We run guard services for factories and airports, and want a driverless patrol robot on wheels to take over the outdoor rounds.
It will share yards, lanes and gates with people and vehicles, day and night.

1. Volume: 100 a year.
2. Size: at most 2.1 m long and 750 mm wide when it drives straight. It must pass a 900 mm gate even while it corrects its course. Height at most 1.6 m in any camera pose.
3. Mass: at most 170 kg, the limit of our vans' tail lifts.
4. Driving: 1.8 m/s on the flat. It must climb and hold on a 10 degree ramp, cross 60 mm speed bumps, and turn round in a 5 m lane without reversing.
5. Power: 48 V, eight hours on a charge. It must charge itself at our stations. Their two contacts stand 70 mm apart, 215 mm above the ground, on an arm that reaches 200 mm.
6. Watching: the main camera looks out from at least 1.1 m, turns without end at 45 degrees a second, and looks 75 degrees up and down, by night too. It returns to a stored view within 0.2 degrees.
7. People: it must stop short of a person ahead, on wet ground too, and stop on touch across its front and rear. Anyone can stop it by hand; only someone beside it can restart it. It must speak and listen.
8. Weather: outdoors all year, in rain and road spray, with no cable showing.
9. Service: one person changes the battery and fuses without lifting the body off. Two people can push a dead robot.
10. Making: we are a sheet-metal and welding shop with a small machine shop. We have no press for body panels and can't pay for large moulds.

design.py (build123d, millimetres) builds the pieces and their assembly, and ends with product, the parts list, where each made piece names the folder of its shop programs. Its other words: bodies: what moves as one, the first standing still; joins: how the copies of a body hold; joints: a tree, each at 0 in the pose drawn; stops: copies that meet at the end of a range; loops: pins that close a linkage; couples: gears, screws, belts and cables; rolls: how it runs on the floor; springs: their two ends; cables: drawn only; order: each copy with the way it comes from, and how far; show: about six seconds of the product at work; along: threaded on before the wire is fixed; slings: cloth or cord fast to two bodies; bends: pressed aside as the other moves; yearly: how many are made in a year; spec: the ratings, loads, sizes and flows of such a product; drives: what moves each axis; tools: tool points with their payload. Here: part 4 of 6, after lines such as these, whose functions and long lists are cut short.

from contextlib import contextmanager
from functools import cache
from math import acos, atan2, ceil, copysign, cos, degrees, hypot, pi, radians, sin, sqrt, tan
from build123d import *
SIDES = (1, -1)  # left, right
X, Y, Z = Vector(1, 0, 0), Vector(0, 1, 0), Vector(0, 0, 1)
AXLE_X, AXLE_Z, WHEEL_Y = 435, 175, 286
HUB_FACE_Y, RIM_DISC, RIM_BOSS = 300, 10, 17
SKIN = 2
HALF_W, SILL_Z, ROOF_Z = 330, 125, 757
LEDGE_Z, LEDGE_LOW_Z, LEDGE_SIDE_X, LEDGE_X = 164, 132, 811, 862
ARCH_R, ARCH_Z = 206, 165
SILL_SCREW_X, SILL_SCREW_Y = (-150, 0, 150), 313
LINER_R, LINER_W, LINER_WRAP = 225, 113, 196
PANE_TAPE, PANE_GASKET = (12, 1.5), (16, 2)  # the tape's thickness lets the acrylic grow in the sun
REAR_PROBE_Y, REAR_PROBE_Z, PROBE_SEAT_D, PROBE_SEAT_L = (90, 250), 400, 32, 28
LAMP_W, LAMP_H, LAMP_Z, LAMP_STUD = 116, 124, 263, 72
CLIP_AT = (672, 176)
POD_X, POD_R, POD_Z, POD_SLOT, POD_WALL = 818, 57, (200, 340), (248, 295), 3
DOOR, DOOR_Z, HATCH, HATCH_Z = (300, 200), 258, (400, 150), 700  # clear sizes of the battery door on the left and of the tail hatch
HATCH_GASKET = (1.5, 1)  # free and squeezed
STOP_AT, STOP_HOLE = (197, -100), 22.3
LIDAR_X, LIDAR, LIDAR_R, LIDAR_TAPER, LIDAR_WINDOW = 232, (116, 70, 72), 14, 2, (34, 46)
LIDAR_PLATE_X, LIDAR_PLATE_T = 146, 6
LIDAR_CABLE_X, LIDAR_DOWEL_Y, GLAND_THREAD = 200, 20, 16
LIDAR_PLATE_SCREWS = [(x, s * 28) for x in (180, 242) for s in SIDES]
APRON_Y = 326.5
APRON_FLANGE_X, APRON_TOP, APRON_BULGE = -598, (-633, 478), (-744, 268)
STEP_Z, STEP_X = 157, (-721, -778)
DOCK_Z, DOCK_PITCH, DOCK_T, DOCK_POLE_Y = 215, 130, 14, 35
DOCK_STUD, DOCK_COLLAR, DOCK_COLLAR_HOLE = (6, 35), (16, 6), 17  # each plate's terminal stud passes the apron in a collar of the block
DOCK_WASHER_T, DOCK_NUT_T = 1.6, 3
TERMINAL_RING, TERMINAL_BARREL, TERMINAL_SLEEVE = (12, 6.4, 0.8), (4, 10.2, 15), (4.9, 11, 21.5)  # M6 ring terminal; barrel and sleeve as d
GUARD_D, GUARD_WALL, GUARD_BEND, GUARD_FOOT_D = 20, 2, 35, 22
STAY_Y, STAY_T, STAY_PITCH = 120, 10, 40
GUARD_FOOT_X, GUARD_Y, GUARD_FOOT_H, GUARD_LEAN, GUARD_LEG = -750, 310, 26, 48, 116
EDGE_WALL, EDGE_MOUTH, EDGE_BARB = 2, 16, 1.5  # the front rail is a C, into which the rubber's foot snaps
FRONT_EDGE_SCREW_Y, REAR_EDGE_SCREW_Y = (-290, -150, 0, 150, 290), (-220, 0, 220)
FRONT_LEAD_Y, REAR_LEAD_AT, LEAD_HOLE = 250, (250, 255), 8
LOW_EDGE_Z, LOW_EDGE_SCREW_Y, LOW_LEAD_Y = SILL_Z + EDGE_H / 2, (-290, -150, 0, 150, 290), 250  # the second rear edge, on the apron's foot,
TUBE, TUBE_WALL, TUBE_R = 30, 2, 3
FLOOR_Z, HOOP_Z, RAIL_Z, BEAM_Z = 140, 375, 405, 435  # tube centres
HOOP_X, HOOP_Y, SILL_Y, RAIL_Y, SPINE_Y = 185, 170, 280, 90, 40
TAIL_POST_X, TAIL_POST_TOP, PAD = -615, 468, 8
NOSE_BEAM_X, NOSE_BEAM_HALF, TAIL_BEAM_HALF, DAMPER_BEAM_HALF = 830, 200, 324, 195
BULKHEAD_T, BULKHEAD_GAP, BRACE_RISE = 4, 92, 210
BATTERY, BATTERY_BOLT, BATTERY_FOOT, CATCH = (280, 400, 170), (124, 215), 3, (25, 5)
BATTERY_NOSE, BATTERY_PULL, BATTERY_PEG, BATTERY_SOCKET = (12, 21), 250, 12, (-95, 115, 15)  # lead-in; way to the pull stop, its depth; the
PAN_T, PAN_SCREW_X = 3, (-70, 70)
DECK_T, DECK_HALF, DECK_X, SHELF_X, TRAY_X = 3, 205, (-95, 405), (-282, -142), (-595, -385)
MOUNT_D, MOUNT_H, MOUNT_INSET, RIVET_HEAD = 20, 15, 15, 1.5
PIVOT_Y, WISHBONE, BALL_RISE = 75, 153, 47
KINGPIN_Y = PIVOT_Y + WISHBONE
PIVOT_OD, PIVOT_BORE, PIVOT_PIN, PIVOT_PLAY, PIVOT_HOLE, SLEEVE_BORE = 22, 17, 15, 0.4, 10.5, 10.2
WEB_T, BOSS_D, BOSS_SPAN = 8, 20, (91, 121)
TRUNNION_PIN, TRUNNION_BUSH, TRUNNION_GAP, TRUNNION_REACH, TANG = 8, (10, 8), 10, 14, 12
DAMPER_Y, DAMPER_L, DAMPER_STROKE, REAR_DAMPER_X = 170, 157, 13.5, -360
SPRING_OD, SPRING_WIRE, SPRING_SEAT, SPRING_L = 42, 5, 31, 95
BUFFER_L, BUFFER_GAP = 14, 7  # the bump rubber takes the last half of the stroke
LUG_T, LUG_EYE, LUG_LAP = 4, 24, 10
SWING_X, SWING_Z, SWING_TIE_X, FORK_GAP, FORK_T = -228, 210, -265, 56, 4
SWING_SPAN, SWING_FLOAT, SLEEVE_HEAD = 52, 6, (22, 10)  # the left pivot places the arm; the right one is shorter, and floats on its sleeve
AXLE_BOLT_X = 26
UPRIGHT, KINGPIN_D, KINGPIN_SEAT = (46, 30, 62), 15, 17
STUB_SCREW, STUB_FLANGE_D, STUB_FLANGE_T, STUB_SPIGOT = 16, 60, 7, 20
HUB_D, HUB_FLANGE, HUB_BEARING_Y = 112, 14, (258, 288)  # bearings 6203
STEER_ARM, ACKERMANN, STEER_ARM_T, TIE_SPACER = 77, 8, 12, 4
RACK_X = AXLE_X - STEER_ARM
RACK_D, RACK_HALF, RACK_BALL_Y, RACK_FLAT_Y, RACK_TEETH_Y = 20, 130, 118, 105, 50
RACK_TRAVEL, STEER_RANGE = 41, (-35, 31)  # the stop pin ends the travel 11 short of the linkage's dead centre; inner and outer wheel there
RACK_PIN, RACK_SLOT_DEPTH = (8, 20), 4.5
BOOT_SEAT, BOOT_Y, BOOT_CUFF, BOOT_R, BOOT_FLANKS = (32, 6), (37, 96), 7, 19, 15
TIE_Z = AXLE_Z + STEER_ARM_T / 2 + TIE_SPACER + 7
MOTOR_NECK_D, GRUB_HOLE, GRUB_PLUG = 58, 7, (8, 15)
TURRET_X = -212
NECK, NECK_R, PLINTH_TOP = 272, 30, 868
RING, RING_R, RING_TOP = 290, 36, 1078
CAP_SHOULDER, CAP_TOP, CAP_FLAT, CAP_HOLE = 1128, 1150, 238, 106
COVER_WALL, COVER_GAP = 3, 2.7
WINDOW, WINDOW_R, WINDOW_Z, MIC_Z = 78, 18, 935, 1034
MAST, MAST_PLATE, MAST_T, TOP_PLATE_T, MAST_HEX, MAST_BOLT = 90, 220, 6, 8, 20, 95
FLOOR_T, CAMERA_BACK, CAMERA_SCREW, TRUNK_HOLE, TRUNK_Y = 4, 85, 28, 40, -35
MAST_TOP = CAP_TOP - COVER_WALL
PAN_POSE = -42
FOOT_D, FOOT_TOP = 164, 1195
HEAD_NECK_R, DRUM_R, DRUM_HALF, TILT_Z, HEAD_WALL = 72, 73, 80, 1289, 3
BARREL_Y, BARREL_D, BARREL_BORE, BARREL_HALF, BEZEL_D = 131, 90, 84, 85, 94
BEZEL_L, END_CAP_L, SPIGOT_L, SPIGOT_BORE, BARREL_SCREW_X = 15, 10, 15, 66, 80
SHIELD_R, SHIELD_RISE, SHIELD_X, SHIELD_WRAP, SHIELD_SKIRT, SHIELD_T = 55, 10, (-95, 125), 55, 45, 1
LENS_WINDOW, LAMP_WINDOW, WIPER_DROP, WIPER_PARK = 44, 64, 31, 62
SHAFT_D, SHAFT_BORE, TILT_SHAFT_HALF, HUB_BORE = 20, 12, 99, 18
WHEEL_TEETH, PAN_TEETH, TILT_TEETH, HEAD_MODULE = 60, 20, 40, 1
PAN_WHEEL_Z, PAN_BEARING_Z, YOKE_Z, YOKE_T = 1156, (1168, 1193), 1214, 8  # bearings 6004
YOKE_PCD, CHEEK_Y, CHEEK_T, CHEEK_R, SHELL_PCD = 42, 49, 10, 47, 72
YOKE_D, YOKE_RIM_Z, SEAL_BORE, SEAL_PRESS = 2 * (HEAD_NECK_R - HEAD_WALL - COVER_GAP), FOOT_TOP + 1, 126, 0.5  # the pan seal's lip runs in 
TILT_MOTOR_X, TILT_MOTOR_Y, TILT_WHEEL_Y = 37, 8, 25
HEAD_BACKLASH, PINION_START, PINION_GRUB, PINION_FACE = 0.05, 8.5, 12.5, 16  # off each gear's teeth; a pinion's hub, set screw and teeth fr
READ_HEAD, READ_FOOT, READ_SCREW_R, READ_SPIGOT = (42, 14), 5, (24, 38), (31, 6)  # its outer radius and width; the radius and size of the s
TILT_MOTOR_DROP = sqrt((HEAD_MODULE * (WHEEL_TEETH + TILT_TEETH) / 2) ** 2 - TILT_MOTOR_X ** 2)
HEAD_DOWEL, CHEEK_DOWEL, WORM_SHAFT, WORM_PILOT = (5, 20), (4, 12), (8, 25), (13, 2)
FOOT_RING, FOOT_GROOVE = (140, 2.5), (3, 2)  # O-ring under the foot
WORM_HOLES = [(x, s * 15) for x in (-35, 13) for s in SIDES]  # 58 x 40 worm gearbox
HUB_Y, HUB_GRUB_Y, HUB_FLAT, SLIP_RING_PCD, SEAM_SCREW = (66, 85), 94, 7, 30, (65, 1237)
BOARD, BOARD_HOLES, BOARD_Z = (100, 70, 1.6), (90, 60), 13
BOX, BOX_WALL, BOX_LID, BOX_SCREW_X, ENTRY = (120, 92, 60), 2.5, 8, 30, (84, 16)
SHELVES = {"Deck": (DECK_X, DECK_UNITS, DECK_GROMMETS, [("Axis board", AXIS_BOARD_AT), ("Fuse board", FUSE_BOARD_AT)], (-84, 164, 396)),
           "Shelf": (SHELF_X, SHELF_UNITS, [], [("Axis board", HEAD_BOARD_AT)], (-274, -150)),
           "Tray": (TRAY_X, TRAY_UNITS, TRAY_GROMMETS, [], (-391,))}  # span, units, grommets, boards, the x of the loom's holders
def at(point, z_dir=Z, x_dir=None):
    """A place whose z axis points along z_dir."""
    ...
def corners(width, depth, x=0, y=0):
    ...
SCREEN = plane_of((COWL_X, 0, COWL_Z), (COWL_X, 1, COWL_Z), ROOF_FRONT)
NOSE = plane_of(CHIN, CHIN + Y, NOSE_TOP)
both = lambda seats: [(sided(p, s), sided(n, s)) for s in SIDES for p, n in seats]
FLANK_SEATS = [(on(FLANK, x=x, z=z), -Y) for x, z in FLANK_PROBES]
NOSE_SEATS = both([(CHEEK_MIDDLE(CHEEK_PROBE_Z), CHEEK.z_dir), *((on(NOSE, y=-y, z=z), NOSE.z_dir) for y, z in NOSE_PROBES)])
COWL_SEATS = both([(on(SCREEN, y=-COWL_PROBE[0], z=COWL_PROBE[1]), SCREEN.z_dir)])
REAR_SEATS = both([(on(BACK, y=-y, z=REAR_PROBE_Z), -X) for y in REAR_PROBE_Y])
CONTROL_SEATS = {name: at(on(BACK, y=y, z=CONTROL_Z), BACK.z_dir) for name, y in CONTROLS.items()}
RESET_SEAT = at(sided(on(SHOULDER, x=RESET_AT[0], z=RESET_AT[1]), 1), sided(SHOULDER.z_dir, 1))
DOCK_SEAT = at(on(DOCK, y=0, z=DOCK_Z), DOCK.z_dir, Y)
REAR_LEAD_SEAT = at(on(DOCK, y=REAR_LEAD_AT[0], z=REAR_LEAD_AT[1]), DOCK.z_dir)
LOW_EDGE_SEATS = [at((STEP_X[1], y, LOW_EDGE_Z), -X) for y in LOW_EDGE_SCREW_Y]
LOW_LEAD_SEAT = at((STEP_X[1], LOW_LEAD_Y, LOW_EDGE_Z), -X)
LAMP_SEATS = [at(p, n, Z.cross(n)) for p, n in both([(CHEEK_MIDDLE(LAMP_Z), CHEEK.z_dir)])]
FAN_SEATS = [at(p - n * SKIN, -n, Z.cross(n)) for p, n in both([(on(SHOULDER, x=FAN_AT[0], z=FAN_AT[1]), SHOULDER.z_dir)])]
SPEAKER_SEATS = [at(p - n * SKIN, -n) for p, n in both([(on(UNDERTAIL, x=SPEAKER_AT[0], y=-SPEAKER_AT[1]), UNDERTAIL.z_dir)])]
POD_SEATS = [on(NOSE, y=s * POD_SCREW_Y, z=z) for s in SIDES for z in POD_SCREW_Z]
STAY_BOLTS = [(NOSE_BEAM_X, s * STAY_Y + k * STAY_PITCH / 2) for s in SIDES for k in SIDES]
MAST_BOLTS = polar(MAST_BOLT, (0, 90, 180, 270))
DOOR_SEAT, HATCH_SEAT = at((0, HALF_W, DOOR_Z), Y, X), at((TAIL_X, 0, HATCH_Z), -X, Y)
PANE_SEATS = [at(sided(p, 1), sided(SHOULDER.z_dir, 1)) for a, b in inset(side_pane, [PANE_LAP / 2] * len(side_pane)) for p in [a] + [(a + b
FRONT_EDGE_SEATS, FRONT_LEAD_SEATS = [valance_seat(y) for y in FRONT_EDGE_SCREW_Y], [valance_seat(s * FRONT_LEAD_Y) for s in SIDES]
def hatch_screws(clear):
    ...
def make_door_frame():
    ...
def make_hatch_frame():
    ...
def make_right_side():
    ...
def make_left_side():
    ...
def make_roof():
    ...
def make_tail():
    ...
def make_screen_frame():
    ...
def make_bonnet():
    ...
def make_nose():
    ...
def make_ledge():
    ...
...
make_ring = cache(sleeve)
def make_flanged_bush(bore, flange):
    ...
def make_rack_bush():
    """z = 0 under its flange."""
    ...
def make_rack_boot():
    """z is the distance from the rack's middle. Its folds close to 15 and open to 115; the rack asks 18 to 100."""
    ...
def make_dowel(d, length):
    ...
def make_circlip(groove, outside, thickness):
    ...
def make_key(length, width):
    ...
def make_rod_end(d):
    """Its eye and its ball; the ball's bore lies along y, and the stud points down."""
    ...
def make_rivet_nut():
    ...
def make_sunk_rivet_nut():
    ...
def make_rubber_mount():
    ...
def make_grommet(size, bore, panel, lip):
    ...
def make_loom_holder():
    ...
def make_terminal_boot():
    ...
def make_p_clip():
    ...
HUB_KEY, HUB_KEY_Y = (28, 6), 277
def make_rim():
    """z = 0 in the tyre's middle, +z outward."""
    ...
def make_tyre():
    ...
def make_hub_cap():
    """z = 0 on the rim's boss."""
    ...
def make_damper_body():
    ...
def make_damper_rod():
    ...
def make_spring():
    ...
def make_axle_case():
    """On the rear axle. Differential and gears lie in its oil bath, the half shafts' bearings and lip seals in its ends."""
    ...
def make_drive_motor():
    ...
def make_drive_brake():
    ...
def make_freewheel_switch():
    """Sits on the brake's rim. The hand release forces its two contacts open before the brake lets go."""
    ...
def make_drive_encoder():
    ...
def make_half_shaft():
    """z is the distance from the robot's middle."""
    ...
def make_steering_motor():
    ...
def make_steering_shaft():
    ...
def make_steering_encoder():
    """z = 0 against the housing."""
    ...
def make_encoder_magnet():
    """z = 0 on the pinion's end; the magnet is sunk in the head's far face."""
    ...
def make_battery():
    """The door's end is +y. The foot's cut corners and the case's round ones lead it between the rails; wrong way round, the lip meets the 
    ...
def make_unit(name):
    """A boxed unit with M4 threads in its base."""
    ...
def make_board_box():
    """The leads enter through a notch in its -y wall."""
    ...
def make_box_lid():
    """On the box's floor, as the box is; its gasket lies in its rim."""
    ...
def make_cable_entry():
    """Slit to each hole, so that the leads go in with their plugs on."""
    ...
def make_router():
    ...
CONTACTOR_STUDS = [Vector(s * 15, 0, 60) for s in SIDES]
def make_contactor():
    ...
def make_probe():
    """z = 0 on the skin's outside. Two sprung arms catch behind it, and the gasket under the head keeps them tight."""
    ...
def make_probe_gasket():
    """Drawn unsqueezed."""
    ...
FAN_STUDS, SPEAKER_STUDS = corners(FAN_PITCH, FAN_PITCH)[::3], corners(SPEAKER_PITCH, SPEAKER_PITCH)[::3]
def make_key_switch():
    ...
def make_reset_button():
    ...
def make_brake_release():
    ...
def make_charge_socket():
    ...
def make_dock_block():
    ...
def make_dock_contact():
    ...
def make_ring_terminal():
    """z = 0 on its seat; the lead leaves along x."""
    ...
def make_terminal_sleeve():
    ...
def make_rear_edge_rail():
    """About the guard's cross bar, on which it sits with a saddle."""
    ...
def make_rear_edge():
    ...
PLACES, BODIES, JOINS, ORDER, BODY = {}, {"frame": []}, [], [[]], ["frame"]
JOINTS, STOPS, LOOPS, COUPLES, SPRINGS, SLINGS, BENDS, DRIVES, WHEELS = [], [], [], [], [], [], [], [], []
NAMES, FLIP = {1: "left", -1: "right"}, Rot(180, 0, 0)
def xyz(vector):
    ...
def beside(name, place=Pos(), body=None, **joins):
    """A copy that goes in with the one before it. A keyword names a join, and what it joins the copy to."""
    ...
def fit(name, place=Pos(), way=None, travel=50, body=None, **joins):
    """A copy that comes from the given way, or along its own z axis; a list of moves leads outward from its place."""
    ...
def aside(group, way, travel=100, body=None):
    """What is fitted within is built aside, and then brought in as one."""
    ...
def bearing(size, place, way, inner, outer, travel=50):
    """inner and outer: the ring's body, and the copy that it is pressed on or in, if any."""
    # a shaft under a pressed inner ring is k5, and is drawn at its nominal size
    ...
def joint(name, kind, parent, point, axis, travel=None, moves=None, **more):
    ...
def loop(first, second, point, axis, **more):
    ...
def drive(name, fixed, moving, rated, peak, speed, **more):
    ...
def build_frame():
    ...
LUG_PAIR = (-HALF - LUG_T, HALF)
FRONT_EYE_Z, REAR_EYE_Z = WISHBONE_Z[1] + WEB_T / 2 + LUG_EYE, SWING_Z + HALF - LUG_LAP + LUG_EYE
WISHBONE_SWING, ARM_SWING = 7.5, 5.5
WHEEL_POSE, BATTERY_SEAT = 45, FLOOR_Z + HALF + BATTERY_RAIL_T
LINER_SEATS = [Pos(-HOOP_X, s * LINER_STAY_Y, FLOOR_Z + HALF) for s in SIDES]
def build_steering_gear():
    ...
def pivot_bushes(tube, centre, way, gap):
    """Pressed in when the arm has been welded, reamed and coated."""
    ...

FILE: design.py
def coil_over(name, arm, eye, way, side):
    """way: along the bolts."""
    place, top = at(eye, Z, way), eye + Z * DAMPER_L
    fit("Damper body", place, [side * Y * 30, X * 130] if way == X else X, 80, name)
    beside("Damper rod", place, name + " rod")
    beside("Damper buffer", place * Pos(0, 0, SPRING_SEAT + SPRING_L - BUFFER_L), name + " rod")
    spring = beside("Damper spring", place * Pos(0, 0, SPRING_SEAT), name)
    for point, body in ((eye, arm), (top, "frame")):
        fit("Cap screw M8x50", at(point + way * (HALF + LUG_T), way), travel=70, body=body)
        fit("Lock nut M8", at(point - way * (HALF + LUG_T), -way), travel=15, body=body)
    joint(name, "hinge", arm, eye, way, (-10, 10))
    joint(name + " rod", "slide", name, eye, Z, (-DAMPER_STROKE, DAMPER_STROKE))
    loop(name + " rod", "frame", top, way)
    SPRINGS.append({"copy": spring, "from": [name, xyz(eye + Z * SPRING_SEAT)], "to": [name + " rod", xyz(eye + Z * (SPRING_SEAT + SPRING_L))]})

def build_front_corner(s):
    side, centre, out = NAMES[s], Vector(AXLE_X, s * KINGPIN_Y, AXLE_Z), s * Y
    pin, upright, wheel = f"{side} kingpin", f"{side} steer", f"{side} front wheel"
    stub_at, hub_at = at((AXLE_X, s * STUB_FACE_Y, AXLE_Z), out), at((AXLE_X, 0, AXLE_Z), out) * Rot(0, 0, s * WHEEL_POSE)
    with aside(f"{side} front corner", out, 200, upright):
        block_copy = fit("Upright", Pos(centre) * Rot(90 - s * 90, 0, 0))
        for k in SIDES:
            fit("Kingpin bush", at(centre + Z * (k * UPRIGHT[2] / 2), k * Z), press=block_copy)
        kingpin = fit("Kingpin", Pos(centre), travel=120, body=pin)
        fit("Trunnion bush", at(centre + Z * BALL_RISE - X * (TRUNNION_BUSH[1] / 2), X), body=pin, press=kingpin)
        fit("Circlip 15", Pos(centre + Z * KINGPIN_CLIP_Z), -Z, body=pin)
        fit("Stub axle", stub_at)
        for x, y in STUB_SCREWS:
            fit("Cap screw M6x20", stub_at * Pos(x, y, STUB_FLANGE_T), travel=100)
        with aside(f"{side} front hub", out, 80, wheel):
            hub = fit("Front hub", hub_at * Pos(0, 0, HUB_BEARING_Y[0]))
            bearing(6203, hub_at * Pos(0, 0, HUB_BEARING_Y[0]), -out, (upright,), (wheel, hub))
            fit("Hub spacer", hub_at * Pos(0, 0, HUB_BEARING_Y[0] + 12), body=upright)
            bearing(6203, hub_at * Pos(0, 0, HUB_BEARING_Y[1]), out, (upright,), (wheel, hub))
        fit("Washer M12", hub_at * Pos(0, 0, HUB_FACE_Y))
        fit("Lock nut M12", hub_at * Pos(0, 0, HUB_FACE_Y + 2.5))
        for level, k, z in zip(("lower", "upper"), (-1, 1), WISHBONE_Z):
            arm, pivot, ball = f"{side} {level} wishbone", Vector(AXLE_X, s * PIVOT_Y, z), centre + Z * (k * BALL_RISE)
            with aside(arm, k * Z, 60, arm):
                web = fit("Wishbone web", at(pivot, Z, s * X))
                tube = fit("Wishbone tube", at(pivot, X), -out, weld=web)
                if level == "upper":
                    fit("Wishbone fork", at(ball, out, X), weld=web)
                    for offset in LUG_PAIR:
                        fit("Lug", at((AXLE_X + offset, s * DAMPER_Y, z + WEB_T / 2), X, Y), Z, weld=web)
                else:
                    fit("Wishbone boss", at(pivot + out * BOSS_SPAN[0], out), weld=web)
                pivot_bushes(tube, pivot, X, BULKHEAD_GAP)
                fit("Wishbone sleeve", at(pivot, X), travel=BULKHEAD_GAP + 10, body="frame")
                if level == "lower":
                    with aside(arm + " rod end", out, 40):
                        fit("Wishbone rod end", at(ball, out, X))
                        beside("Wishbone ball", at(ball, out, X), pin)
                        fit("Jam nut M12", at(pivot + out * BOSS_SPAN[1], out), -out)
            if level == "upper":
                fit("Trunnion screw", at(ball - X * (BOSS_D / 2), X), body=arm)
                fit("Lock nut M6", at(ball - X * (BOSS_D / 2), -X), travel=20, body=arm)
            else:
                fit("Lock nut M12", at(ball - Z * (BALL_W / 2), -Z), body=pin)
            joint(arm, "hinge", "frame", pivot, s * X, (-WISHBONE_SWING, WISHBONE_SWING))
    for z in WISHBONE_Z:
        fit("Wishbone pivot screw", at((RAIL_END, s * PIVOT_Y, z), X), travel=130)
        fit("Flange nut M10", at((BULKHEAD_X[0], s * PIVOT_Y, z), -X), travel=25)
    joint(pin, "hinge", f"{side} upper wishbone", centre + Z * BALL_RISE, s * X, (-WISHBONE_SWING, WISHBONE_SWING))
    loop(pin, f"{side} lower wishbone", centre - Z * BALL_RISE, X, type="ball")
    joint(upright, "hinge", pin, centre, Z, STEER_RANGE if s < 0 else (-STEER_RANGE[1], -STEER_RANGE[0]))
    joint(wheel, "hinge", upright, (AXLE_X, s * WHEEL_Y, AXLE_Z), Y)
    coil_over(f"{side} front damper", f"{side} upper wishbone", Vector(AXLE_X, s * DAMPER_Y, FRONT_EYE_Z), X, s)

    tie, ends = f"{side} tie rod", ((Vector(RACK_X, s * RACK_BALL_Y, TIE_Z), "rack", -out), (Vector(RACK_X, s * (KINGPIN_Y - ACKERMANN), TIE_Z), upright, out))
    for ball, body, _ in ends:
        fit("Tie spacer", Pos(ball - Z * (7 + TIE_SPACER)), -X, 50, body)
    with aside(tie, -X, 80, tie):
        fit("Tie rod", at(ends[0][0] + out * ((TIE_ROD - TIE_SLEEVE) / 2), out))
        for k, (ball, body, way) in enumerate(ends):
            with aside(f"{tie} end {k + 1}", way, 40):
                eye = fit("Tie rod end", at(ball, way, X))
                BENDS.extend([[f"Rack boot-{SIDES.index(s) + 1}", eye]] * (body == "rack"))  # the boot folds up ahead of it
                beside("Tie rod ball", at(ball, way, X), body)
                fit("Jam nut M10", at(ball - way * ((TIE_ROD - TIE_SLEEVE) / 2), way), -way)
    for (ball, body, _), screw in zip(ends, ("Cap screw M10x35", "Cap screw M10x45")):
        fit(screw, Pos(ball + Z * 7), travel=60, body=body)
    fit("Lock nut M10", at((RACK_X, ends[1][0].Y, AXLE_Z - STEER_ARM_T / 2), -Z), body=upright)
    joint(tie, "ball", "rack", ends[0][0], out, (-13, 13))
    loop(tie, upright, ends[1][0], Z, type="ball")
    fit_wheel(hub_at, wheel)


def fit_wheel(hub_at, body):
    fit("Rim", hub_at * Pos(0, 0, WHEEL_Y), travel=100, body=body)
    WHEELS.append([body, beside("Tyre", hub_at * Pos(0, 0, WHEEL_Y), body)])
    beside("Hub cap", hub_at * Pos(0, 0, HUB_FACE_Y + RIM_BOSS), body)
    for x, y in WHEEL_BOLTS:
        fit("Cap screw M10x25", hub_at * Pos(x, y, HUB_FACE_Y + RIM_DISC), body=body)


def build_rear_axle():
    axle = Pos(-AXLE_X, 0, AXLE_Z)
    hubs = {s: at(axle.position, s * Y) * Rot(0, 0, s * WHEEL_POSE) for s in SIDES}
    pivots = {s: Vector(SWING_X, s * DAMPER_Y, SWING_Z) for s in SIDES}
    with aside("rear axle", [Y * (SWING_FLOAT / 4), -Z * 200], body="swing arm"):
        tie, tubes = fit("Swing tie", at((SWING_TIE_X, 0, SWING_Z), Z, Y)), {}
        for s in SIDES:
            arm = fit("Swing arm", Pos(0, s * DAMPER_Y, SWING_Z), s * Y, weld=tie)
            tubes[s] = fit("Swing tube" if s > 0 else "Short swing tube", at(pivots[s], s * Y), weld=arm)
            for offset in LUG_PAIR:
                fit("Lug", at((REAR_DAMPER_X, s * DAMPER_Y + offset, REAR_EYE_Z - LUG_EYE), Y, -X), Z, weld=arm)
        for s in SIDES:
            pivot_bushes(tubes[s], pivots[s], s * Y, SWING_SPAN - SWING_FLOAT * (s < 0))
        fit("Axle case", axle, -Z, 120)
        motor = beside("Drive motor", axle)
        beside("Drive brake", axle)
        beside("Freewheel switch", axle)
        beside("Drive encoder", axle)
        shafts = {s: beside("Half shaft", hubs[s], f"{NAMES[s]} rear wheel") for s in SIDES}
        for x, y in corners(2 * AXLE_BOLT_X, 2 * DAMPER_Y, -AXLE_X):
            fit("Cap screw M8x16", Pos(x, y, SWING_Z - HALF + TUBE_WALL), travel=60)
    joint("swing arm", "hinge", "frame", (SWING_X, 0, SWING_Z), Y, (-ARM_SWING, ARM_SWING))
    for s in SIDES:
        wheel, inner = f"{NAMES[s]} rear wheel", at(pivots[s] - s * Y * (SWING_SPAN / 2), s * Y)
        fit("Swing sleeve", inner, travel=70)
        fit("Swing pivot screw", inner * Pos(0, 0, SWING_SPAN + SLEEVE_HEAD[1]), travel=90)
        fit("Flange nut M10", inner * Pos(0, 0, -FORK_T) * FLIP, travel=25)
        coil_over(f"{NAMES[s]} rear damper", "swing arm", Vector(REAR_DAMPER_X, s * DAMPER_Y, REAR_EYE_Z), s * Y, s)
        fit("Hub key", hubs[s] * at((6.5, 0, HUB_KEY_Y), X, Z), body=wheel)
        fit("Rear hub", hubs[s] * Pos(0, 0, REAR_HUB_Y), travel=80, body=wheel)
        fit("Large washer M12", hubs[s] * Pos(0, 0, HUB_FACE_Y), body=wheel)
        fit("Lock nut M12", hubs[s] * Pos(0, 0, HUB_FACE_Y + 3), body=wheel)
        fit_wheel(hubs[s], wheel)
        joint(wheel, "hinge", "swing arm", (-AXLE_X, s * WHEEL_Y, AXLE_Z), Y)
        drive(wheel, motor, shafts[s], 36, 90, 720, brake=True, **{"with": f"{NAMES[-s]} rear wheel"})


def box_at(x, y):
    """A board's box, with its cable entry toward the loom."""
    return Pos(x, y, DECK_Z + DECK_T) * Rot(0, 0, 180 * (y < 0))


def fit_board(name, place):
    box = fit("Board box", place, travel=90)
    for s in SIDES:
        fit("Button screw M4x10", place * Pos(s * BOX_SCREW_X, 0, -DECK_T) * FLIP)
    fit(name, place * Pos(0, 0, BOARD_Z), travel=70)
    for x, y in corners(*BOARD_HOLES):
        fit("Button screw M3x6", place * Pos(x, y, BOARD_Z + BOARD[2]), travel=70)
    fit("Cable entry", place)
    fit("Box lid", place, snap=box)


def build_electrics():
    fit("Battery", Pos(0, 0, BATTERY_SEAT), [Y * (BATTERY_PULL - 10), Z * (BATTERY_PEG + 1), Y * 320])  # later it leaves the same way, through the door
    for s in SIDES:
        fit("Cap screw M8x16", Pos(s * BATTERY_BOLT[0], BATTERY_BOLT[1], BATTERY_SEAT + BATTERY_FOOT), travel=200)
    fit("Belly pan", Pos(0, 0, SILL_Z - PAN_T), -Z)
    for x, y in corners(2 * PAN_SCREW_X[1], 2 * SILL_Y):
        fit("Button screw M6x20", at((x, y, SILL_Z - PAN_T), -Z))
    for name, (span, units, grommets, boards, holders) in SHELVES.items():
        mounts = corners(span[1] - span[0] - 2 * MOUNT_INSET, 2 * RAIL_Y, sum(span) / 2)
        for x, y in mounts:
            fit("Rubber mount", Pos(x, y, DECK_Z - MOUNT_H))
        with aside(name.lower(), [Z * 30, Y * 520] if name == "Shelf" else Z, 360):
            sheet = fit(name, Pos(0, 0, DECK_Z))
            for x, y in grommets:
                fit("Grommet", Pos(x, y, DECK_Z), snap=sheet)
            for board, (x, y) in boards:
                fit_board(board, box_at(x, y))
            for box, size in units.items():
                unit = fit(box, Pos(*size[:2], DECK_Z + DECK_T), travel=220)
                for x, y in unit_screws(*size):
                    fit("Button screw M4x10", at((x, y, DECK_Z), -Z))
                for stud in CONTACTOR_STUDS * (box == "Contactor"):
                    fit("Terminal boot", Pos(*size[:2], DECK_Z + DECK_T) * Pos(stud), press=unit)
            for x in holders:
                fit("Loom holder", Pos(x, 0, DECK_Z + DECK_T), travel=100)
                fit("Button screw M4x10", at((x, 0, DECK_Z), -Z))
        for x, y in mounts:
            fit("Button screw M6x8", Pos(x, y, DECK_Z + DECK_T), travel=100)


def way_to(seat):
    """Into the tail from below. seat: on the panel's inside, z inward."""
    return [Plane(seat).z_dir * 50, X * (-350 - seat.position.X), -Z * 800] if seat.position.X < 0 else None


def weld_studs(panel, seat, studs):
    for x, y in studs:
        fit("Weld stud M4x12", seat * Pos(x, y, -0.03), way_to(seat), weld=panel)  # its flange melts into the sheet


def stud_nuts(seat, studs, grip):
    for x, y in studs:
        fit("Lock nut M4", seat * Pos(x, y, grip), way_to(seat))


def panel_fitting(name, place, nut_way=None):
    fit(name, place, travel=70)
    if name == "Stop button":
        beside("Stop button head", place)
    fit("Ring nut M22", place * Pos(0, 0, -SKIN) * FLIP, nut_way, 60)


def snap_in(name, place, panel, travel=50):
    fit(name, place, travel=travel, snap=panel)
    beside(f"{name} gasket", place)


# On each dock stud a washer and a thin nut clamp the plate to the block; the ring terminal lies between that nut and a lock nut, so no plastic bears its contact force.
DOCK_STUD_SEATS = [DOCK_SEAT * at((s * DOCK_POLE_Y, 0, -DOCK_COLLAR[1]), -Z, -Y) for s in SIDES]
DOCK_TERMINALS = [seat * Pos(0, 0, DOCK_WASHER_T + DOCK_NUT_T) for seat in DOCK_STUD_SEATS]


def build_apron():
    fit("Lead grommet", at((GUARD_FOOT_X + HALF - TUBE_WALL, LOW_LEAD_Y, LOW_EDGE_Z), X), snap="Tail beam-1")
    with aside("apron", Z, 720):
        panel = fit("Apron")
        for seat in LOW_EDGE_SEATS:
            fit("Clinch nut M4", seat * Pos(0, 0, -SKIN) * FLIP, press=panel)
        for s, seat in zip(SIDES, LINER_SEATS):
            side = fit("Quarter", Pos(0, (s + 1) * (APRON_Y - SKIN / 2), 0), s * Y, weld=panel)
            liner = fit("Wheel liner", Pos(-AXLE_X, s * (APRON_Y - SKIN - LINER_W / 2) - LINER_W / 2, ARCH_Z), -s * Y, 60, weld=side)
            fit("Liner stay", seat, X, weld=liner)
        for point, way in REAR_SEATS:
            wedge = fit("Probe seat", Pos(0, point.Y, 0), way, 140, glue=panel)
            snap_in("Ultrasonic probe", at(point + way * PROBE_SEAT_L, way), wedge, 110)
        for name, seat in CONTROL_SEATS.items():
            panel_fitting(name, seat)
        holder = fit("Dock block", DOCK_SEAT, travel=100)
        for s in SIDES:
            fit("Dock contact", DOCK_SEAT * Pos(s * DOCK_POLE_Y, 0, DOCK_T), travel=100, glue=holder)
        for s in SIDES:
            fit("Button screw M5x10", DOCK_SEAT * Pos(s * DOCK_PITCH / 2, 0, -SKIN) * FLIP)
        for seat, terminal in zip(DOCK_STUD_SEATS, DOCK_TERMINALS):
            fit("Washer M6", seat)
            fit("Jam nut M6", seat * Pos(0, 0, DOCK_WASHER_T))
            fit("Ring terminal", terminal)
            beside("Terminal sleeve", terminal)
            fit("Lock nut M6", terminal * Pos(0, 0, TERMINAL_RING[2]))
        fit("Lead grommet", REAR_LEAD_SEAT * Pos(0, 0, -SKIN), -X, 80, snap=panel)
        fit("Lead grommet", LOW_LEAD_SEAT * Pos(0, 0, -SKIN), snap=panel)
    for s in SIDES:
        fit("Button screw M8x12", Pos(TAIL_POST_X, s * RAIL_Y, APRON_TOP[1]))
    for seat in LINER_SEATS:
        fit("Washer M6", seat * Pos(0, 0, SKIN))
        fit("Button screw M6x20", seat * Pos(0, 0, SKIN + 1.6))


HATCHES = (("Door", DOOR_SEAT, DOOR), ("Hatch", HATCH_SEAT, HATCH))


def close_covers():
    for name, seat, clear in HATCHES:
        fit(f"{name} gasket", seat * Pos(0, 0, -SKIN), glue=f"{name} frame-1")
        fit(name, seat * Pos(0, 0, HATCH_GASKET[1] - SKIN))
        for x, y in hatch_screws(clear):
            fit("Button screw M4x8", seat * Pos(x, y, HATCH_GASKET[1]))
    fit("Pane gasket", way=Y, glue="Left side-1")
    fit("Left pane", way=Y)
    for seat in PANE_SEATS:
        fit("Nylon washer M4", seat * Pos(0, 0, PANE_TAPE[1] + SKIN))
        fit("Button screw M4x10", seat * Pos(0, 0, PANE_TAPE[1] + SKIN + 0.8))


def bond_pane(name, panel, way):
    tape = fit(f"{name} tape", way=way, glue=panel)
    fit(name, way=way, glue=tape)


def build_shell():
    with aside("shell", Z, 760):
        top = fit("Roof")
        sides = {}
        for s in SIDES:
            with aside(f"{NAMES[s]} side", s * Y, 50):
                sides[s] = fit(f"{NAMES[s].title()} side", weld=top)
                for x in SILL_SCREW_X:
                    fit("Clinch nut M6", Pos(x, s * SILL_SCREW_Y, SILL_Z + SKIN), press=sides[s])
                for seat in PANE_SEATS * (s > 0):
                    fit("Clinch nut M4", seat * Pos(0, 0, -SKIN) * FLIP, press=sides[s])
        walls = list(sides.values())
        back = fit("Tail", way=-X, weld=[top, *walls])
        frame = fit("Screen frame", way=X + Z, weld=[top, *walls])
        lid = fit("Bonnet", way=X + Z, weld=[frame, *walls])
        front = fit("Nose", way=X, weld=[lid, *walls])
        step = fit("Ledge", way=X, travel=140, weld=[front, *walls])
        with aside("valance", X, 70):
            lip = fit("Valance", weld=step)
            for seat in FRONT_EDGE_SEATS:
                fit("Clinch nut M4", seat * Pos(0, 0, -SKIN) * FLIP, press=lip)
        lamp_backs, lamp_studs = [lamp * Pos(0, 0, -SKIN) * FLIP for lamp in LAMP_SEATS], [(0, k * LAMP_STUD) for k in SIDES]
        for k, (s, side) in enumerate(sides.items()):
            fit("Wheel liner", Pos(AXLE_X, s * (HALF_W - SKIN - LINER_W / 2) - LINER_W / 2, ARCH_Z), [-s * Y * 60, -Z * 300], weld=side)
            weld_studs(front, lamp_backs[k], lamp_studs)
            weld_studs(back, SPEAKER_SEATS[k], SPEAKER_STUDS)
        for (name, seat, clear), panel in zip(HATCHES, (sides[1], back)):
            with aside(f"{name.lower()} frame", [-Plane(seat).z_dir * 195, -Z * 800]):
                surround = fit(f"{name} frame", seat * Pos(0, 0, -2 * SKIN), weld=panel)
                for x, y in hatch_screws(clear):
                    fit("Clinch nut M4", seat * Pos(x, y, -2 * SKIN) * FLIP, press=surround)
        bond_pane("Right pane", sides[-1], -Y)
        for s in SIDES:
            bond_pane(f"{NAMES[s].title()} corner pane", frame, X + s * Y)
            clip = at((CLIP_AT[0], s * (HALF_W - SKIN), CLIP_AT[1]), -s * Y, X)
            fit("Cable clip", clip)
            fit("Button screw M4x10", clip * Pos(0, 0, -SKIN) * FLIP)
            fit("Lock nut M4", clip * Pos(0, 0, 1))
        bond_pane("Windscreen", frame, SCREEN.z_dir)
        for seats, panels in ((both(FLANK_SEATS), [w for w in walls for _ in FLANK_SEATS]), (NOSE_SEATS, [front] * 6), (COWL_SEATS, [frame] * 2)):
            for (point, way), panel in zip(seats, panels):
                snap_in("Ultrasonic probe", at(point, way), panel)
        for side, lamp, lamp_back, fan, speaker in zip(walls, LAMP_SEATS, lamp_backs, FAN_SEATS, SPEAKER_SEATS):
            reflector = fit("Lamp", lamp, -Plane(lamp).z_dir)
            beside("Lamp lens", lamp, glue=reflector)
            stud_nuts(lamp_back, lamp_studs, 3)
            for x, y in FAN_STUDS:
                fit("Bonding stud M4x35", fan * Pos(x, y), way_to(fan), glue=side)
            fit("Vent mesh", fan, way_to(fan))
            fit("Fan", fan * Pos(0, 0, 1), way_to(fan))
            beside("Fan rotor", fan * Pos(0, 0, 1))
            fit("Fan guard", fan * Pos(0, 0, 26), way_to(fan))
            stud_nuts(fan, FAN_STUDS, 27.6)
            fit("Speaker", speaker, way_to(speaker))
            stud_nuts(speaker, SPEAKER_STUDS, 3)
        with aside("nose pod", X, 110):
            fit("Nose pod")
            fit("Nose lidar", Pos(POD_X, 0, POD_Z[0] + POD_WALL), [Z * 12, -X * 100])
            for s in SIDES:
                fit("Button screw M4x10", at((POD_X + 10, s * 25, POD_Z[0]), -Z))
        for point in POD_SEATS:
            fit("Tapping screw 2.9x13", at(point - NOSE.z_dir * SKIN, -NOSE.z_dir))
        fit("Lidar gland", at((LIDAR_CABLE_X, 0, ROOF_Z - SKIN), -Z))
        fit("Gland nut", Pos(LIDAR_CABLE_X, 0, ROOF_Z))
        with aside("roof lidar", Z, 60):
            fit("Lidar plate", Pos(LIDAR_X, 0, ROOF_Z))
            fit("Roof lidar", Pos(LIDAR_X, 0, ROOF_Z + LIDAR_PLATE_T))
            beside("Lidar window", Pos(LIDAR_X, 0, ROOF_Z + LIDAR_PLATE_T))
            fit("Sunk screw M5x12", at((LIDAR_X, 0, ROOF_Z), -Z))
        for x, y in LIDAR_PLATE_SCREWS:
            fit("Button screw M4x6", at((x, y, ROOF_Z - SKIN), -Z))
        panel_fitting("Stop button", Pos(*STOP_AT, ROOF_Z))
        panel_fitting("Reset button", RESET_SEAT, [-Plane(RESET_SEAT).z_dir * 160, -Z * 500])
        for seat in FRONT_LEAD_SEATS:
            fit("Lead grommet", seat * Pos(0, 0, -SKIN), snap=lip)
    for s in SIDES:
        for x in SILL_SCREW_X:
            fit("Button screw M6x10", at((x, s * SILL_SCREW_Y, SILL_Z - PAN_T), -Z))
    with aside("bull bar", X, 120):
        lower = fit("Lower bar")
        fit("Upper bar", weld=lower)
        for s in SIDES:
            fit("Bar stay", Pos(NOSE_BEAM_X, s * STAY_Y, LEDGE_Z), -Z, weld=lower)
    for x, y in STAY_BOLTS:
        fit("Cap screw M8x12", at((x, y, LEDGE_Z - SKIN - TUBE_WALL), -Z), travel=60)
    channel = fit("Front edge rail", way=X, travel=100)
    for seat in FRONT_EDGE_SEATS:
        fit("Button screw M4x8", seat * Pos(0, 0, EDGE_WALL * Plane(seat).z_dir.X))
    fit("Front contact edge", way=X, travel=100, snap=channel)
    with aside("rear guard", -X, 150):
        guard = fit("Rear guard")
        for s in SIDES:
            fit("Guard foot", Pos(GUARD_FOOT_X, s * GUARD_Y, STEP_Z), -Z, weld=guard)
        fit("Lead tube", way=X, weld=guard)
        carrier = fit("Rear edge rail", Pos(GUARD_MIDDLE), -X)
        beside("Rear contact edge", Pos(GUARD_MIDDLE), glue=carrier)
        for y in REAR_EDGE_SCREW_Y:
            fit("Button screw M4x25", at(GUARD_MIDDLE + Vector(GUARD_D / 2, y), X))
    for s in SIDES:
        fit("Cap screw M8x16", at((GUARD_FOOT_X, s * GUARD_Y, FLOOR_Z + HALF - TUBE_WALL), -Z), travel=60)
    channel = fit("Low edge rail", way=-X, travel=100)
    for seat in LOW_EDGE_SEATS:
        fit("Button screw M4x8", seat * Pos(0, 0, EDGE_WALL))
    fit("Low contact edge", way=-X, travel=100, snap=channel)


TURRET = Pos(TURRET_X, 0, 0)
HEAD = TURRET * Rot(0, 0, PAN_POSE)
AHEAD, ABEAM = Plane(HEAD).x_dir, Plane(HEAD).y_dir


def meshed(motor, toward, wheel_angle, teeth):
    """A pinion's place on its motor, turned so that its teeth lie in the wheel's gaps. toward: the angle from the wheel to the pinion."""
    return motor * Rot(0, 0, (toward + 180 - (180 - (toward - wheel_angle) * WHEEL_TEETH) / teeth) % (360 / teeth))


def read_head(place):
    fit("Angle read head", place)
    for r in READ_SCREW_R:
        fit("Button screw M3x10", place * Pos(r, 0, READ_FOOT))


def build_mast():
    base = fit("Mast base", TURRET * Pos(0, 0, ROOF_Z))
    for x, y in MAST_BOLTS:
        fit("Clinch nut M8", TURRET * Pos(x, y, ROOF_Z + MAST_T), press=base)
    for x, y in MAST_POSTS:
        fit("Lower post", TURRET * Pos(x, y, ROOF_Z + MAST_T))
        fit("Sunk screw M8x20", TURRET * Pos(x, y, ROOF_Z) * FLIP)
    fit("Trunk bush", TURRET * Pos(0, TRUNK_Y, ROOF_Z + MAST_T), glue=base)
    fit("Plinth", TURRET, travel=130)
    for x, y in MAST_POSTS:
        fit("Post spacer", TURRET * Pos(x, y, PLINTH_TOP - COVER_WALL))
    with aside("camera ring", Z, 60):
        ring = fit("Camera ring", TURRET)
        floor = fit("Ring floor", TURRET * Pos(0, 0, PLINTH_TOP), -Z, weld=ring)
        rim = fit("Ring rim", TURRET * Pos(0, 0, RING_TOP - FLOOR_T), weld=ring)
        fit("Trunk bush", TURRET * Pos(0, 0, PLINTH_TOP + FLOOR_T), travel=230, glue=floor)
        fit("Cap tape", TURRET * Pos(0, 0, RING_TOP), glue=rim)
        snap_in("Microphone", TURRET * at((RING / 2, 0, MIC_Z), X), ring)
        for quadrant in QUADRANTS:
            place = TURRET * quadrant
            bezel = fit("Camera bezel", place * at((RING / 2 - SKIN - 3, 0, WINDOW_Z), X), [-Plane(place).x_dir * 40, Z * 220], glue=ring)
            fit("Camera glass", place * at((RING / 2 - SKIN, 0, WINDOW_Z), X), glue=bezel)
        for k, quadrant in enumerate(QUADRANTS):
            place = TURRET * quadrant
            with aside(f"fixed camera {k + 1}", [-Plane(place).x_dir * 20, Z * 230]):
                fit("Camera bracket", place * Pos(0, 0, PLINTH_TOP + FLOOR_T))
                fit("Fixed camera", place * at((CAMERA_BACK, 0, WINDOW_Z), X))
                for s in SIDES:
                    fit("Button screw M3x8", place * at((CAMERA_BACK - SKIN, s * CAMERA_SCREW / 2, WINDOW_Z + s * CAMERA_SCREW / 2), -X))
            for x, y in CAMERA_FEET:
                fit("Button screw M4x6", place * Pos(x, y, PLINTH_TOP + FLOOR_T + SKIN), travel=220)
    for x, y in MAST_POSTS:
        fit("Stud M8x40", TURRET * Pos(x, y, PLINTH_TOP + 20), travel=240)
        fit("Upper post", TURRET * Pos(x, y, PLINTH_TOP + FLOOR_T), travel=220)


def build_pan_drive():
    pinion_at = meshed(TURRET * Pos(PAN_MOTOR.position), 45, PAN_POSE, PAN_TEETH)
    plate = fit("Mast top", TURRET * Pos(0, 0, MAST_TOP - TOP_PLATE_T))
    for x, y in FOOT_DOWELS:
        fit("Head dowel", TURRET * Pos(x, y, MAST_TOP - TOP_PLATE_T), press=plate)
    motor = fit("Pan motor", TURRET * PAN_MOTOR, -Z)
    shaft = beside("Pan motor shaft", pinion_at, "pan pinion")
    for x, y in WORM_HOLES:
        fit("Sunk screw M4x12", TURRET * PAN_MOTOR * Pos(x, y, TOP_PLATE_T))
    fit("Slip ring", TURRET * Pos(0, 0, MAST_TOP))
    rotor = beside("Slip ring rotor", TURRET * Pos(0, 0, MAST_TOP), "pan")
    for x, y in SLIP_RING_SCREWS:
        fit("Button screw M3x8", TURRET * Pos(x, y, MAST_TOP + 2.5))
    fit("Drive sleeve", TURRET * Pos(0, 0, MAST_TOP + 6), body="pan", press=[rotor, "Pan shaft-1"])
    pinion = fit("Pan pinion", pinion_at, body="pan pinion")
    fit("Set screw M4x5", pinion_at * at((8, 0, PINION_GRUB), X), body="pan pinion")
    read_head(TURRET * PAN_READ_HEAD)
    fit("Cap", TURRET, travel=100)
    for x, y in FOOT_SCREWS:
        fit("Foot spacer", TURRET * Pos(x, y, MAST_TOP))
    joint("pan", "hinge", "frame", (TURRET_X, 0, YOKE_Z), Z)
    joint("pan pinion", "hinge", "frame", pinion_at.position, Z)
    COUPLES.append({"follows": "pan pinion", "drive": "pan", "ratio": -WHEEL_TEETH / PAN_TEETH, "between": [pinion, "Head wheel-2"]})
    drive("pan", motor, shaft, 4.8, 9, 60, brake=True)  # no brake of its own: the worm locks itself


def keyed_wheel(place, z, way):
    """A wheel at z on the shaft that stands in place."""
    wheel = fit("Head wheel", place * Pos(0, 0, z), way)
    fit("Code ring", place * Pos(0, 0, z), -Plane(place).z_dir, 20, glue=wheel)
    return wheel

def build_head():
    tilt_at = HEAD * at((0, 0, TILT_Z), Y, X)
    pinion_at = meshed(HEAD * TILT_MOTOR, degrees(atan2(TILT_MOTOR_DROP, TILT_MOTOR_X)), 0, TILT_TEETH)
    with aside("head", Z, 60, "pan"):
        with aside("yoke", Z):
            shaft = fit("Pan shaft", HEAD)
            with aside("cheeks", Z):
                yoke = fit("Yoke", HEAD * Pos(0, 0, YOKE_Z))
                fit("Yoke bush", HEAD * Pos(0, 0, YOKE_TOP - 3.5), glue=yoke)
                fit("Neck tape", HEAD * Pos(0, 0, YOKE_RIM_Z + 2), -Z, glue=yoke)
                for x, y in CHEEK_DOWELS + BRACKET_DOWELS:  # of each pair, the round pin in front places the piece and the diamond pin squares it
                    fit("Cheek dowel" if x > 0 else "Diamond pin", HEAD * Pos(x, y, YOKE_TOP - CHEEK_DOWEL[1] / 2), press=yoke)
                cheeks = {s: fit("Cheek", HEAD * at((0, s * CHEEK_Y, TILT_Z), s * Y, -s * X), Z) for s in SIDES}
                for x, y in CHEEK_SCREWS:
                    fit("Cap screw M5x16", HEAD * at((x, y, YOKE_Z), -Z))
            for x, y in YOKE_SCREWS:
                fit("Sunk screw M5x16", HEAD * Pos(x, y, YOKE_TOP), travel=130)
            with aside("tilt motor", Z, 130):
                fit("Tilt bracket", HEAD)
                motor = fit("Tilt motor", HEAD * TILT_MOTOR, -ABEAM)
                motor_shaft = beside("Tilt motor shaft", pinion_at, "tilt pinion")
                for x, y in WORM_HOLES:
                    fit("Sunk screw M4x12", HEAD * TILT_MOTOR * Pos(x, y, BRACKET_T))
                read_head(HEAD * TILT_READ_HEAD)
                pinion = fit("Tilt pinion", pinion_at, body="tilt pinion")
                fit("Set screw M4x5", pinion_at * at((8, 0, PINION_GRUB), X), body="tilt pinion")
            for x, y in BRACKET_SCREWS:
                fit("Cap screw M4x16", HEAD * at((x, y, YOKE_Z), -Z), travel=80)
            with aside("tilt wheel", [ABEAM * 10, Z * 100], body="tilt"):
                wheel = keyed_wheel(tilt_at, TILT_WHEEL_Y, None)
                fit("Head dowel", tilt_at * Pos(*STOP_PIN_AT, TILT_WHEEL_Y + WHEEL_FACE - HEAD_DOWEL[1]), press=wheel)
            with aside("tilt shaft", ABEAM, 180, "tilt"):
                tilt_shaft = fit("Tilt shaft", tilt_at)
                fit("Circlip 20", tilt_at * Pos(0, 0, TILT_CLIPS[2]), travel=80)
                fit("Wheel key", tilt_at * at((SHAFT_D / 2 - 2.5, 0, TILT_WHEEL_Y + WHEEL_L / 2), X, Z))
            fit("Circlip 20", tilt_at * Pos(0, 0, TILT_CLIPS[1]), -ABEAM, 130, "tilt")  # along the shaft, through the cheek's empty seat
            for (s, cheek_copy), z in zip(cheeks.items(), TILT_CLIPS[::-3]):
                bearing(6804, HEAD * at((0, s * (CHEEK_Y + CHEEK_T - 7), TILT_Z), s * Y), None, ("tilt", tilt_shaft), ("pan", cheek_copy), 70)
                fit("Circlip 20", tilt_at * Pos(0, 0, z), s * ABEAM, 60, "tilt")
            fit("Wire bush", tilt_at * at((SHAFT_BORE / 2, 0, TILT_WIRE_Y), X), travel=12, body="tilt", glue=tilt_shaft)
        with aside("foot", -Z, 80, "frame"):
            foot = fit("Head foot", TURRET)
            fit("Pan seal", TURRET * Pos(0, 0, FOOT_TOP), press=foot)
            fit("Foot O-ring", TURRET * Pos(0, 0, CAP_TOP + FOOT_GROOVE[1] - FOOT_RING[1] / 2), -Z)
            bearing(6004, TURRET * Pos(0, 0, PAN_BEARING_Z[1]), Z, ("pan", shaft), ("frame", foot))
            fit("Pan spacer", TURRET * Pos(0, 0, PAN_BEARING_Z[0] + 12), -Z, body="pan")
            bearing(6004, TURRET * Pos(0, 0, PAN_BEARING_Z[0]), -Z, ("pan", shaft), ("frame", foot))
        fit("Wheel key", HEAD * at((SHAFT_D / 2 - 2.5, 0, PAN_WHEEL_Z + WHEEL_L / 2), X, Z), [AHEAD * 8, -Z * 40])
        keyed_wheel(HEAD, PAN_WHEEL_Z, -Z)
        fit("Circlip 20", HEAD * Pos(0, 0, PAN_WHEEL_Z - CLIP_T), -Z)
    for x, y in FOOT_SCREWS:
        fit("Cap screw M5x25", TURRET * Pos(x, y, MAST_TOP - TOP_PLATE_T) * FLIP, travel=90)
    halves = [HEAD, HEAD * Rot(0, 0, 180)]
    for k, half in enumerate(halves):
        with aside(f"head shell {k + 1}", Plane(half).y_dir, 120, "pan"):
            shell = fit("Head shell", half)
            fit("Lip seal", half * at((0, DRUM_HALF, TILT_Z), -Y), Plane(half).y_dir, press=shell)
            if k == 0:
                fit("Seam tape", half, -ABEAM, glue=shell)
        for x, z in SHELL_SCREWS:
            fit("Cap screw M4x12", half * at((x, CHEEK_Y + CHEEK_T + 4, TILT_Z + z), Y), body="pan")
    for half in halves:
        fit("Tapping screw 2.9x16", half * at((SEAM_SCREW[0], 7, SEAM_SCREW[1]), Y), travel=70, body="pan")
    joint("tilt", "hinge", "pan", tilt_at.position, -ABEAM, (-90, 90))
    joint("tilt pinion", "hinge", "pan", pinion_at.position, -ABEAM)
    COUPLES.append({"follows": "tilt pinion", "drive": "tilt", "ratio": -WHEEL_TEETH / TILT_TEETH, "between": [pinion, "Head wheel-1"]})
    drive("tilt", motor, motor_shaft, 4.3, 9, 40, brake=True)  # no brake of its own: the worm locks itself


LENS = HEAD * at((BARREL_HALF, -BARREL_Y, TILT_Z), X, Z)
LAMP = HEAD * at((BARREL_HALF, BARREL_Y, TILT_Z), X, Z)
SHIELD_POST_L = SHIELD_RISE + SHIELD_R - BARREL_D / 2 - 0.1


def build_barrel(s):
    middle, end = HEAD * Pos(0, s * BARREL_Y, TILT_Z), LAMP if s > 0 else LENS
    with aside(f"{NAMES[s]} barrel", s * ABEAM, 60, "tilt"):
        barrel = fit("Barrel", middle * at((0, 0, 0), s * X, Z))
        fit("Barrel hub", HEAD * at((0, s * HUB_Y[0], TILT_Z), s * Y, X), -s * ABEAM, weld=barrel)
    fit("Set screw M5x8", HEAD * at((-HUB_BORE / 2 - 7, s * HUB_GRUB_Y, TILT_Z), -X), [-AHEAD * 10, s * ABEAM * 20, -AHEAD * 90], body="tilt")
    with aside(f"{NAMES[s]} bezel", AHEAD, 130, "tilt"):
        bezel = fit("Lamp bezel" if s > 0 else "Lens bezel", end)
        fit("Barrel O-ring", end * Pos(0, 0, O_RING_Z), -AHEAD)
        fit("Lamp glass" if s > 0 else "Lens glass", end * Pos(0, 0, BEZEL_L - GLASS_T), glue=bezel)
        if s > 0:
            fit("Illuminator", end, -AHEAD, glue=bezel)
        else:
            fit("Light sensor", end * Pos(LIGHT_SENSOR_RISE, 0, BEZEL_L - 9), glue=bezel)
            wiper_at = end * Pos(-WIPER_DROP, 0, 0)
            wiper_drive = fit("Wiper drive", wiper_at, -AHEAD, press=bezel)
            wiper_shaft = beside("Wiper shaft", wiper_at * Pos(0, 0, 0.1), "wiper")
            arm = fit("Wiper arm", wiper_at * Rot(0, 0, WIPER_PARK), body="wiper", press=wiper_shaft)
            beside("Wiper blade", wiper_at * Rot(0, 0, WIPER_PARK), "wiper", glue=arm)
            joint("wiper", "hinge", "tilt", wiper_at.position, AHEAD, (-105, 0))
            drive("wiper", wiper_drive, wiper_shaft, 0.1, 0.2, 180)
            fit("Zoom camera", end, -AHEAD)
            for k in SIDES:
                fit("Button screw M3x8", end * Pos(0, k * CAMERA_EAR, 2) * FLIP, travel=110)
    with aside(f"{NAMES[s]} end cap", -AHEAD, 50, "tilt"):
        fit("End cap", middle * at((-BARREL_HALF, 0, 0), -X, Z))
        fit("Barrel O-ring", middle * at((-BARREL_HALF - O_RING_Z, 0, 0), -X, Z), AHEAD)
    for k in SIDES:
        for up, across_by in BARREL_SCREWS[1:]:
            way = Vector(0, across_by, up)
            fit("Button screw M3x8", middle * at(X * (k * BARREL_SCREW_X) + way * (BARREL_D / 2), way), travel=20, body="tilt")
        fit("Shield post", middle * Pos(k * BARREL_SCREW_X, 0, BARREL_D / 2), body="tilt")
    fit(f"{NAMES[s].title()} shield", middle, travel=70, body="tilt")
    for k in SIDES:
        fit("Button screw M3x6", middle * Pos(k * BARREL_SCREW_X, 0, SHIELD_RISE + SHIELD_R + SHIELD_T), body="tilt")


def build_turret():
    """The turret comes off whole, by four bolts under the roof; the head comes off with cap and pan drive, by four screws in the cap."""
    fit("Plinth tape", TURRET * Pos(0, 0, ROOF_Z), travel=130, glue="Roof-1")
    with aside("turret", Z, 130):
        build_mast()
        with aside("head unit", Z, 80):
            build_pan_drive()
            build_head()
        for x, y in MAST_POSTS:
            fit("Post spacer", TURRET * Pos(x, y, MAST_TOP))
            fit("Sealing washer", TURRET * Pos(x, y, CAP_TOP))
            fit("Button screw M8x30", TURRET * Pos(x, y, CAP_TOP + 2))
        for s in SIDES:
            build_barrel(s)
    for x, y in MAST_BOLTS:  # through the left window
        fit("Cap screw M8x25", TURRET * Pos(x, y, ROOF_PLATE_Z) * FLIP, [-Z * 75, *[-X * x] * (abs(x) > 1), Y * 550])


build_frame()
build_steering_gear()
for side_sign in SIDES:
    build_front_corner(side_sign)
build_rear_axle()
build_electrics()
build_apron()
build_shell()
build_turret()
close_covers()


def placed(piece, name):
    return [place * piece for place in PLACES[name]]


if __name__ == "__main__":
    assembly = Compound(children=[
        *placed(make_floor_beam(), "Floor beam"),  # Floor beam
        *placed(make_rear_floor_beam(), "Rear floor beam"),  # Rear floor beam
        *placed(make_sill_rail(), "Sill rail"),  # Sill rail
        *placed(make_battery_rail(), "Battery rail"),  # Battery rail
        *placed(make_battery_catch(), "Battery catch"),  # Battery catch
        *placed(make_hoop_post(), "Hoop post"),  # Hoop post
        *placed(make_hoop_beam(), "Hoop beam"),  # Hoop beam
        *placed(make_fork(), "Fork"),  # Fork
        *placed(make_spine(), "Spine"),  # Spine
        *placed(make_bulkhead(), "Bulkhead"),  # Bulkhead
        *placed(make_top_rail(), "Top rail"),  # Top rail
        *placed(make_brace(), "Brace"),  # Brace
        *placed(make_nose_beam(), "Nose beam"),  # Nose beam
        *placed(make_tail_post(), "Tail post"),  # Tail post
        *placed(make_post_cap(), "Post cap"),  # Post cap
        *placed(make_tail_stub(), "Tail stub"),  # Tail stub
        *placed(make_tail_beam(), "Tail beam"),  # Tail beam
        *placed(make_roof_post(), "Roof post"),  # Roof post
        *placed(make_roof_plate(), "Roof plate"),  # Roof plate
        *placed(make_damper_beam(), "Damper beam"),  # Damper beam
        *placed(make_lug(), "Lug"),  # Lug
        *placed(make_rivet_nut(), "Rivet nut"),  # Rivet nut
        *placed(make_sunk_rivet_nut(), "Sunk rivet nut"),  # Sunk rivet nut
        *placed(make_rack_housing(), "Rack housing"),  # Rack housing
        *placed(make_rack_bush(), "Rack bush"),  # Rack bush
        *placed(make_rack(), "Rack"),  # Rack
        *placed(make_dowel(*RACK_PIN), "Rack stop pin"),  # Rack stop pin
        *placed(make_rack_boot(), "Rack boot"),  # Rack boot
        *placed(make_ring(BOOT_SEAT[0] + 4.2, BOOT_SEAT[0] + 2.8, 5), "Boot clamp"),  # Boot clamp
        *placed(make_ring(RACK_D + 4.2, RACK_D + 2.8, 5), "Boot end clamp"),  # Boot end clamp
        *placed(make_steering_pinion(), "Steering pinion"),  # Steering pinion
        *placed(make_encoder_magnet(), "Encoder magnet"),  # Encoder magnet
        *placed(make_steering_encoder(), "Steering encoder"),  # Steering encoder
        *placed(make_steering_motor(), "Steering motor"),  # Steering motor
        *placed(make_steering_shaft(), "Steering motor shaft"),  # Steering motor shaft
        *placed(make_motor_flange(), "Motor flange"),  # Motor flange
        *placed(make_dowel(*GRUB_PLUG), "Sealing plug"),  # Sealing plug
        *placed(make_upright(), "Upright"),  # Upright
        *placed(make_flanged_bush(KINGPIN_D, 23), "Kingpin bush"),  # Kingpin bush
        *placed(make_kingpin(), "Kingpin"),  # Kingpin
        *placed(make_ring(TRUNNION_BUSH[0], TRUNNION_PIN, TRUNNION_BUSH[1]), "Trunnion bush"),  # Trunnion bush
        *placed(make_circlip(14.3, 19, 1), "Circlip 15"),  # Circlip 15
        *placed(make_stub_axle(), "Stub axle"),  # Stub axle
        *placed(make_front_hub(), "Front hub"),  # Front hub
        *placed(make_hub_spacer(), "Hub spacer"),  # Hub spacer
        *placed(make_wishbone_web(), "Wishbone web"),  # Wishbone web
        *placed(make_wishbone_tube(), "Wishbone tube"),  # Wishbone tube
        *placed(make_wishbone_sleeve(), "Wishbone sleeve"),  # Wishbone sleeve
        *placed(make_flanged_bush(PIVOT_PIN, 23), "Pivot bush"),  # Pivot bush
        *placed(make_wishbone_fork(), "Wishbone fork"),  # Wishbone fork
        *placed(make_shoulder_screw(TRUNNION_PIN, BOSS_D), "Trunnion screw"),  # Trunnion screw
        *placed(make_wishbone_boss(), "Wishbone boss"),  # Wishbone boss
        *placed(make_rod_end(12)[0], "Wishbone rod end"),  # Wishbone rod end
        *placed(make_rod_end(12)[1], "Wishbone ball"),  # Wishbone ball
        *placed(make_cap_screw(10, 120), "Wishbone pivot screw"),  # Wishbone pivot screw
        *placed(make_damper_body(), "Damper body"),  # Damper body
        *placed(make_damper_rod(), "Damper rod"),  # Damper rod
        *placed(make_ring(24, 10, BUFFER_L), "Damper buffer"),  # Damper buffer
        *placed(make_spring(), "Damper spring"),  # Damper spring
        *placed(make_ring(13, 10.2, TIE_SPACER), "Tie spacer"),  # Tie spacer
        *placed(make_tie_rod(), "Tie rod"),  # Tie rod
        *placed(make_rod_end(10)[0], "Tie rod end"),  # Tie rod end
        *placed(make_rod_end(10)[1], "Tie rod ball"),  # Tie rod ball
        *placed(make_rim(), "Rim"),  # Rim
        *placed(make_tyre(), "Tyre"),  # Tyre
        *placed(make_hub_cap(), "Hub cap"),  # Hub cap
        *placed(make_swing_tie(), "Swing tie"),  # Swing tie
        *placed(make_swing_arm(), "Swing arm"),  # Swing arm
        *placed(make_swing_tube(), "Swing tube"),  # Swing tube
        *placed(make_short_swing_tube(), "Short swing tube"),  # Short swing tube
        *placed(make_swing_sleeve(), "Swing sleeve"),  # Swing sleeve
        *placed(make_axle_case(), "Axle case"),  # Axle case
        *placed(make_drive_motor(), "Drive motor"),  # Drive motor
        *placed(make_drive_brake(), "Drive brake"),  # Drive brake
        *placed(make_freewheel_switch(), "Freewheel switch"),  # Freewheel switch
        *placed(make_drive_encoder(), "Drive encoder"),  # Drive encoder
        *placed(make_half_shaft(), "Half shaft"),  # Half shaft
        *placed(make_cap_screw(10, 80), "Swing pivot screw"),  # Swing pivot screw
        *placed(make_key(*HUB_KEY), "Hub key"),  # Hub key
        *placed(make_rear_hub(), "Rear hub"),  # Rear hub
        *placed(make_battery(), "Battery"),  # Battery
        *placed(make_belly_pan(), "Belly pan"),  # Belly pan
        *placed(make_rubber_mount(), "Rubber mount"),  # Rubber mount
        *placed(make_deck(), "Deck"),  # Deck
        *placed(make_grommet(30, 24, DECK_T, 2), "Grommet"),  # Grommet
        *placed(make_board_box(), "Board box"),  # Board box
        *placed(make_cable_entry(), "Cable entry"),  # Cable entry
        *placed(make_box_lid(), "Box lid"),  # Box lid
        *placed(make_loom_holder(), "Loom holder"),  # Loom holder
        *placed(make_axis_board(), "Axis board"),  # Axis board
        *placed(make_fuse_board(), "Fuse board"),  # Fuse board
        *placed(make_unit("Computer"), "Computer"),  # Computer
        *placed(make_unit("Converter 24 V"), "Converter 24 V"),  # Converter 24 V
        *placed(make_unit("Network switch"), "Network switch"),  # Network switch
        *placed(make_router(), "Router"),  # Router
        *placed(make_unit("Converter 12 V"), "Converter 12 V"),  # Converter 12 V
        *placed(make_unit("Inertial unit"), "Inertial unit"),  # Inertial unit
        *placed(make_unit("Sonar controller"), "Sonar controller"),  # Sonar controller
        *placed(make_shelf(), "Shelf"),  # Shelf
        *placed(make_unit("Safety controller"), "Safety controller"),  # Safety controller
        *placed(make_unit("Amplifier"), "Amplifier"),  # Amplifier
        *placed(make_tray(), "Tray"),  # Tray
        *placed(make_unit("Traction controller"), "Traction controller"),  # Traction controller
        *placed(make_contactor(), "Contactor"),  # Contactor
        *placed(make_terminal_boot(), "Terminal boot"),  # Terminal boot
        *placed(make_unit("Fuse box"), "Fuse box"),  # Fuse box
        *placed(make_unit("Charge selector"), "Charge selector"),  # Charge selector
        *placed(make_apron(), "Apron"),  # Apron
        *placed(make_quarter(), "Quarter"),  # Quarter
        *placed(make_liner(), "Wheel liner"),  # Wheel liner
        *placed(make_liner_stay(), "Liner stay"),  # Liner stay
        *placed(make_probe_seat(), "Probe seat"),  # Probe seat
        *placed(make_probe(), "Ultrasonic probe"),  # Ultrasonic probe
        *placed(make_probe_gasket(), "Ultrasonic probe gasket"),  # Ultrasonic probe gasket
        *placed(make_key_switch(), "Key switch"),  # Key switch
        *placed(make_charge_socket(), "Charging socket"),  # Charging socket
        *placed(make_reset_button(), "Reset button"),  # Reset button
        *placed(make_brake_release(), "Brake release"),  # Brake release
        *placed(make_grommet(LEAD_HOLE, 4, SKIN, 1.5), "Lead grommet"),  # Lead grommet
        *placed(make_dock_block(), "Dock block"),  # Dock block
        *placed(make_dock_contact(), "Dock contact"),  # Dock contact
        *placed(make_ring_terminal(), "Ring terminal"),  # Ring terminal
        *placed(make_terminal_sleeve(), "Terminal sleeve"),  # Terminal sleeve
        *placed(make_rear_edge(), "Rear contact edge"),  # Rear contact edge
        *placed(make_rear_edge_rail(), "Rear edge rail"),  # Rear edge rail
        *placed(make_roof(), "Roof"),  # Roof
        *placed(make_left_side(), "Left side"),  # Left side
        *placed(make_right_side(), "Right side"),  # Right side
        *placed(make_tail(), "Tail"),  # Tail
        *placed(make_screen_frame(), "Screen frame"),  # Screen frame
        *placed(make_bonnet(), "Bonnet"),  # Bonnet
        *placed(make_nose(), "Nose"),  # Nose
        *placed(make_ledge(), "Ledge"),  # Ledge
        *placed(make_valance(), "Valance"),  # Valance
        *placed(make_door_frame(), "Door frame"),  # Door frame
        *placed(make_hatch_frame(), "Hatch frame"),  # Hatch frame
        *placed(make_right_pane(), "Right pane"),  # Right pane
        *placed(make_left_corner_pane(), "Left corner pane"),  # Left corner pane
        *placed(make_p_clip(), "Cable clip"),  # Cable clip
        *placed(make_right_corner_pane(), "Right corner pane"),  # Right corner pane
        *placed(make_windscreen(), "Windscreen"),  # Windscreen
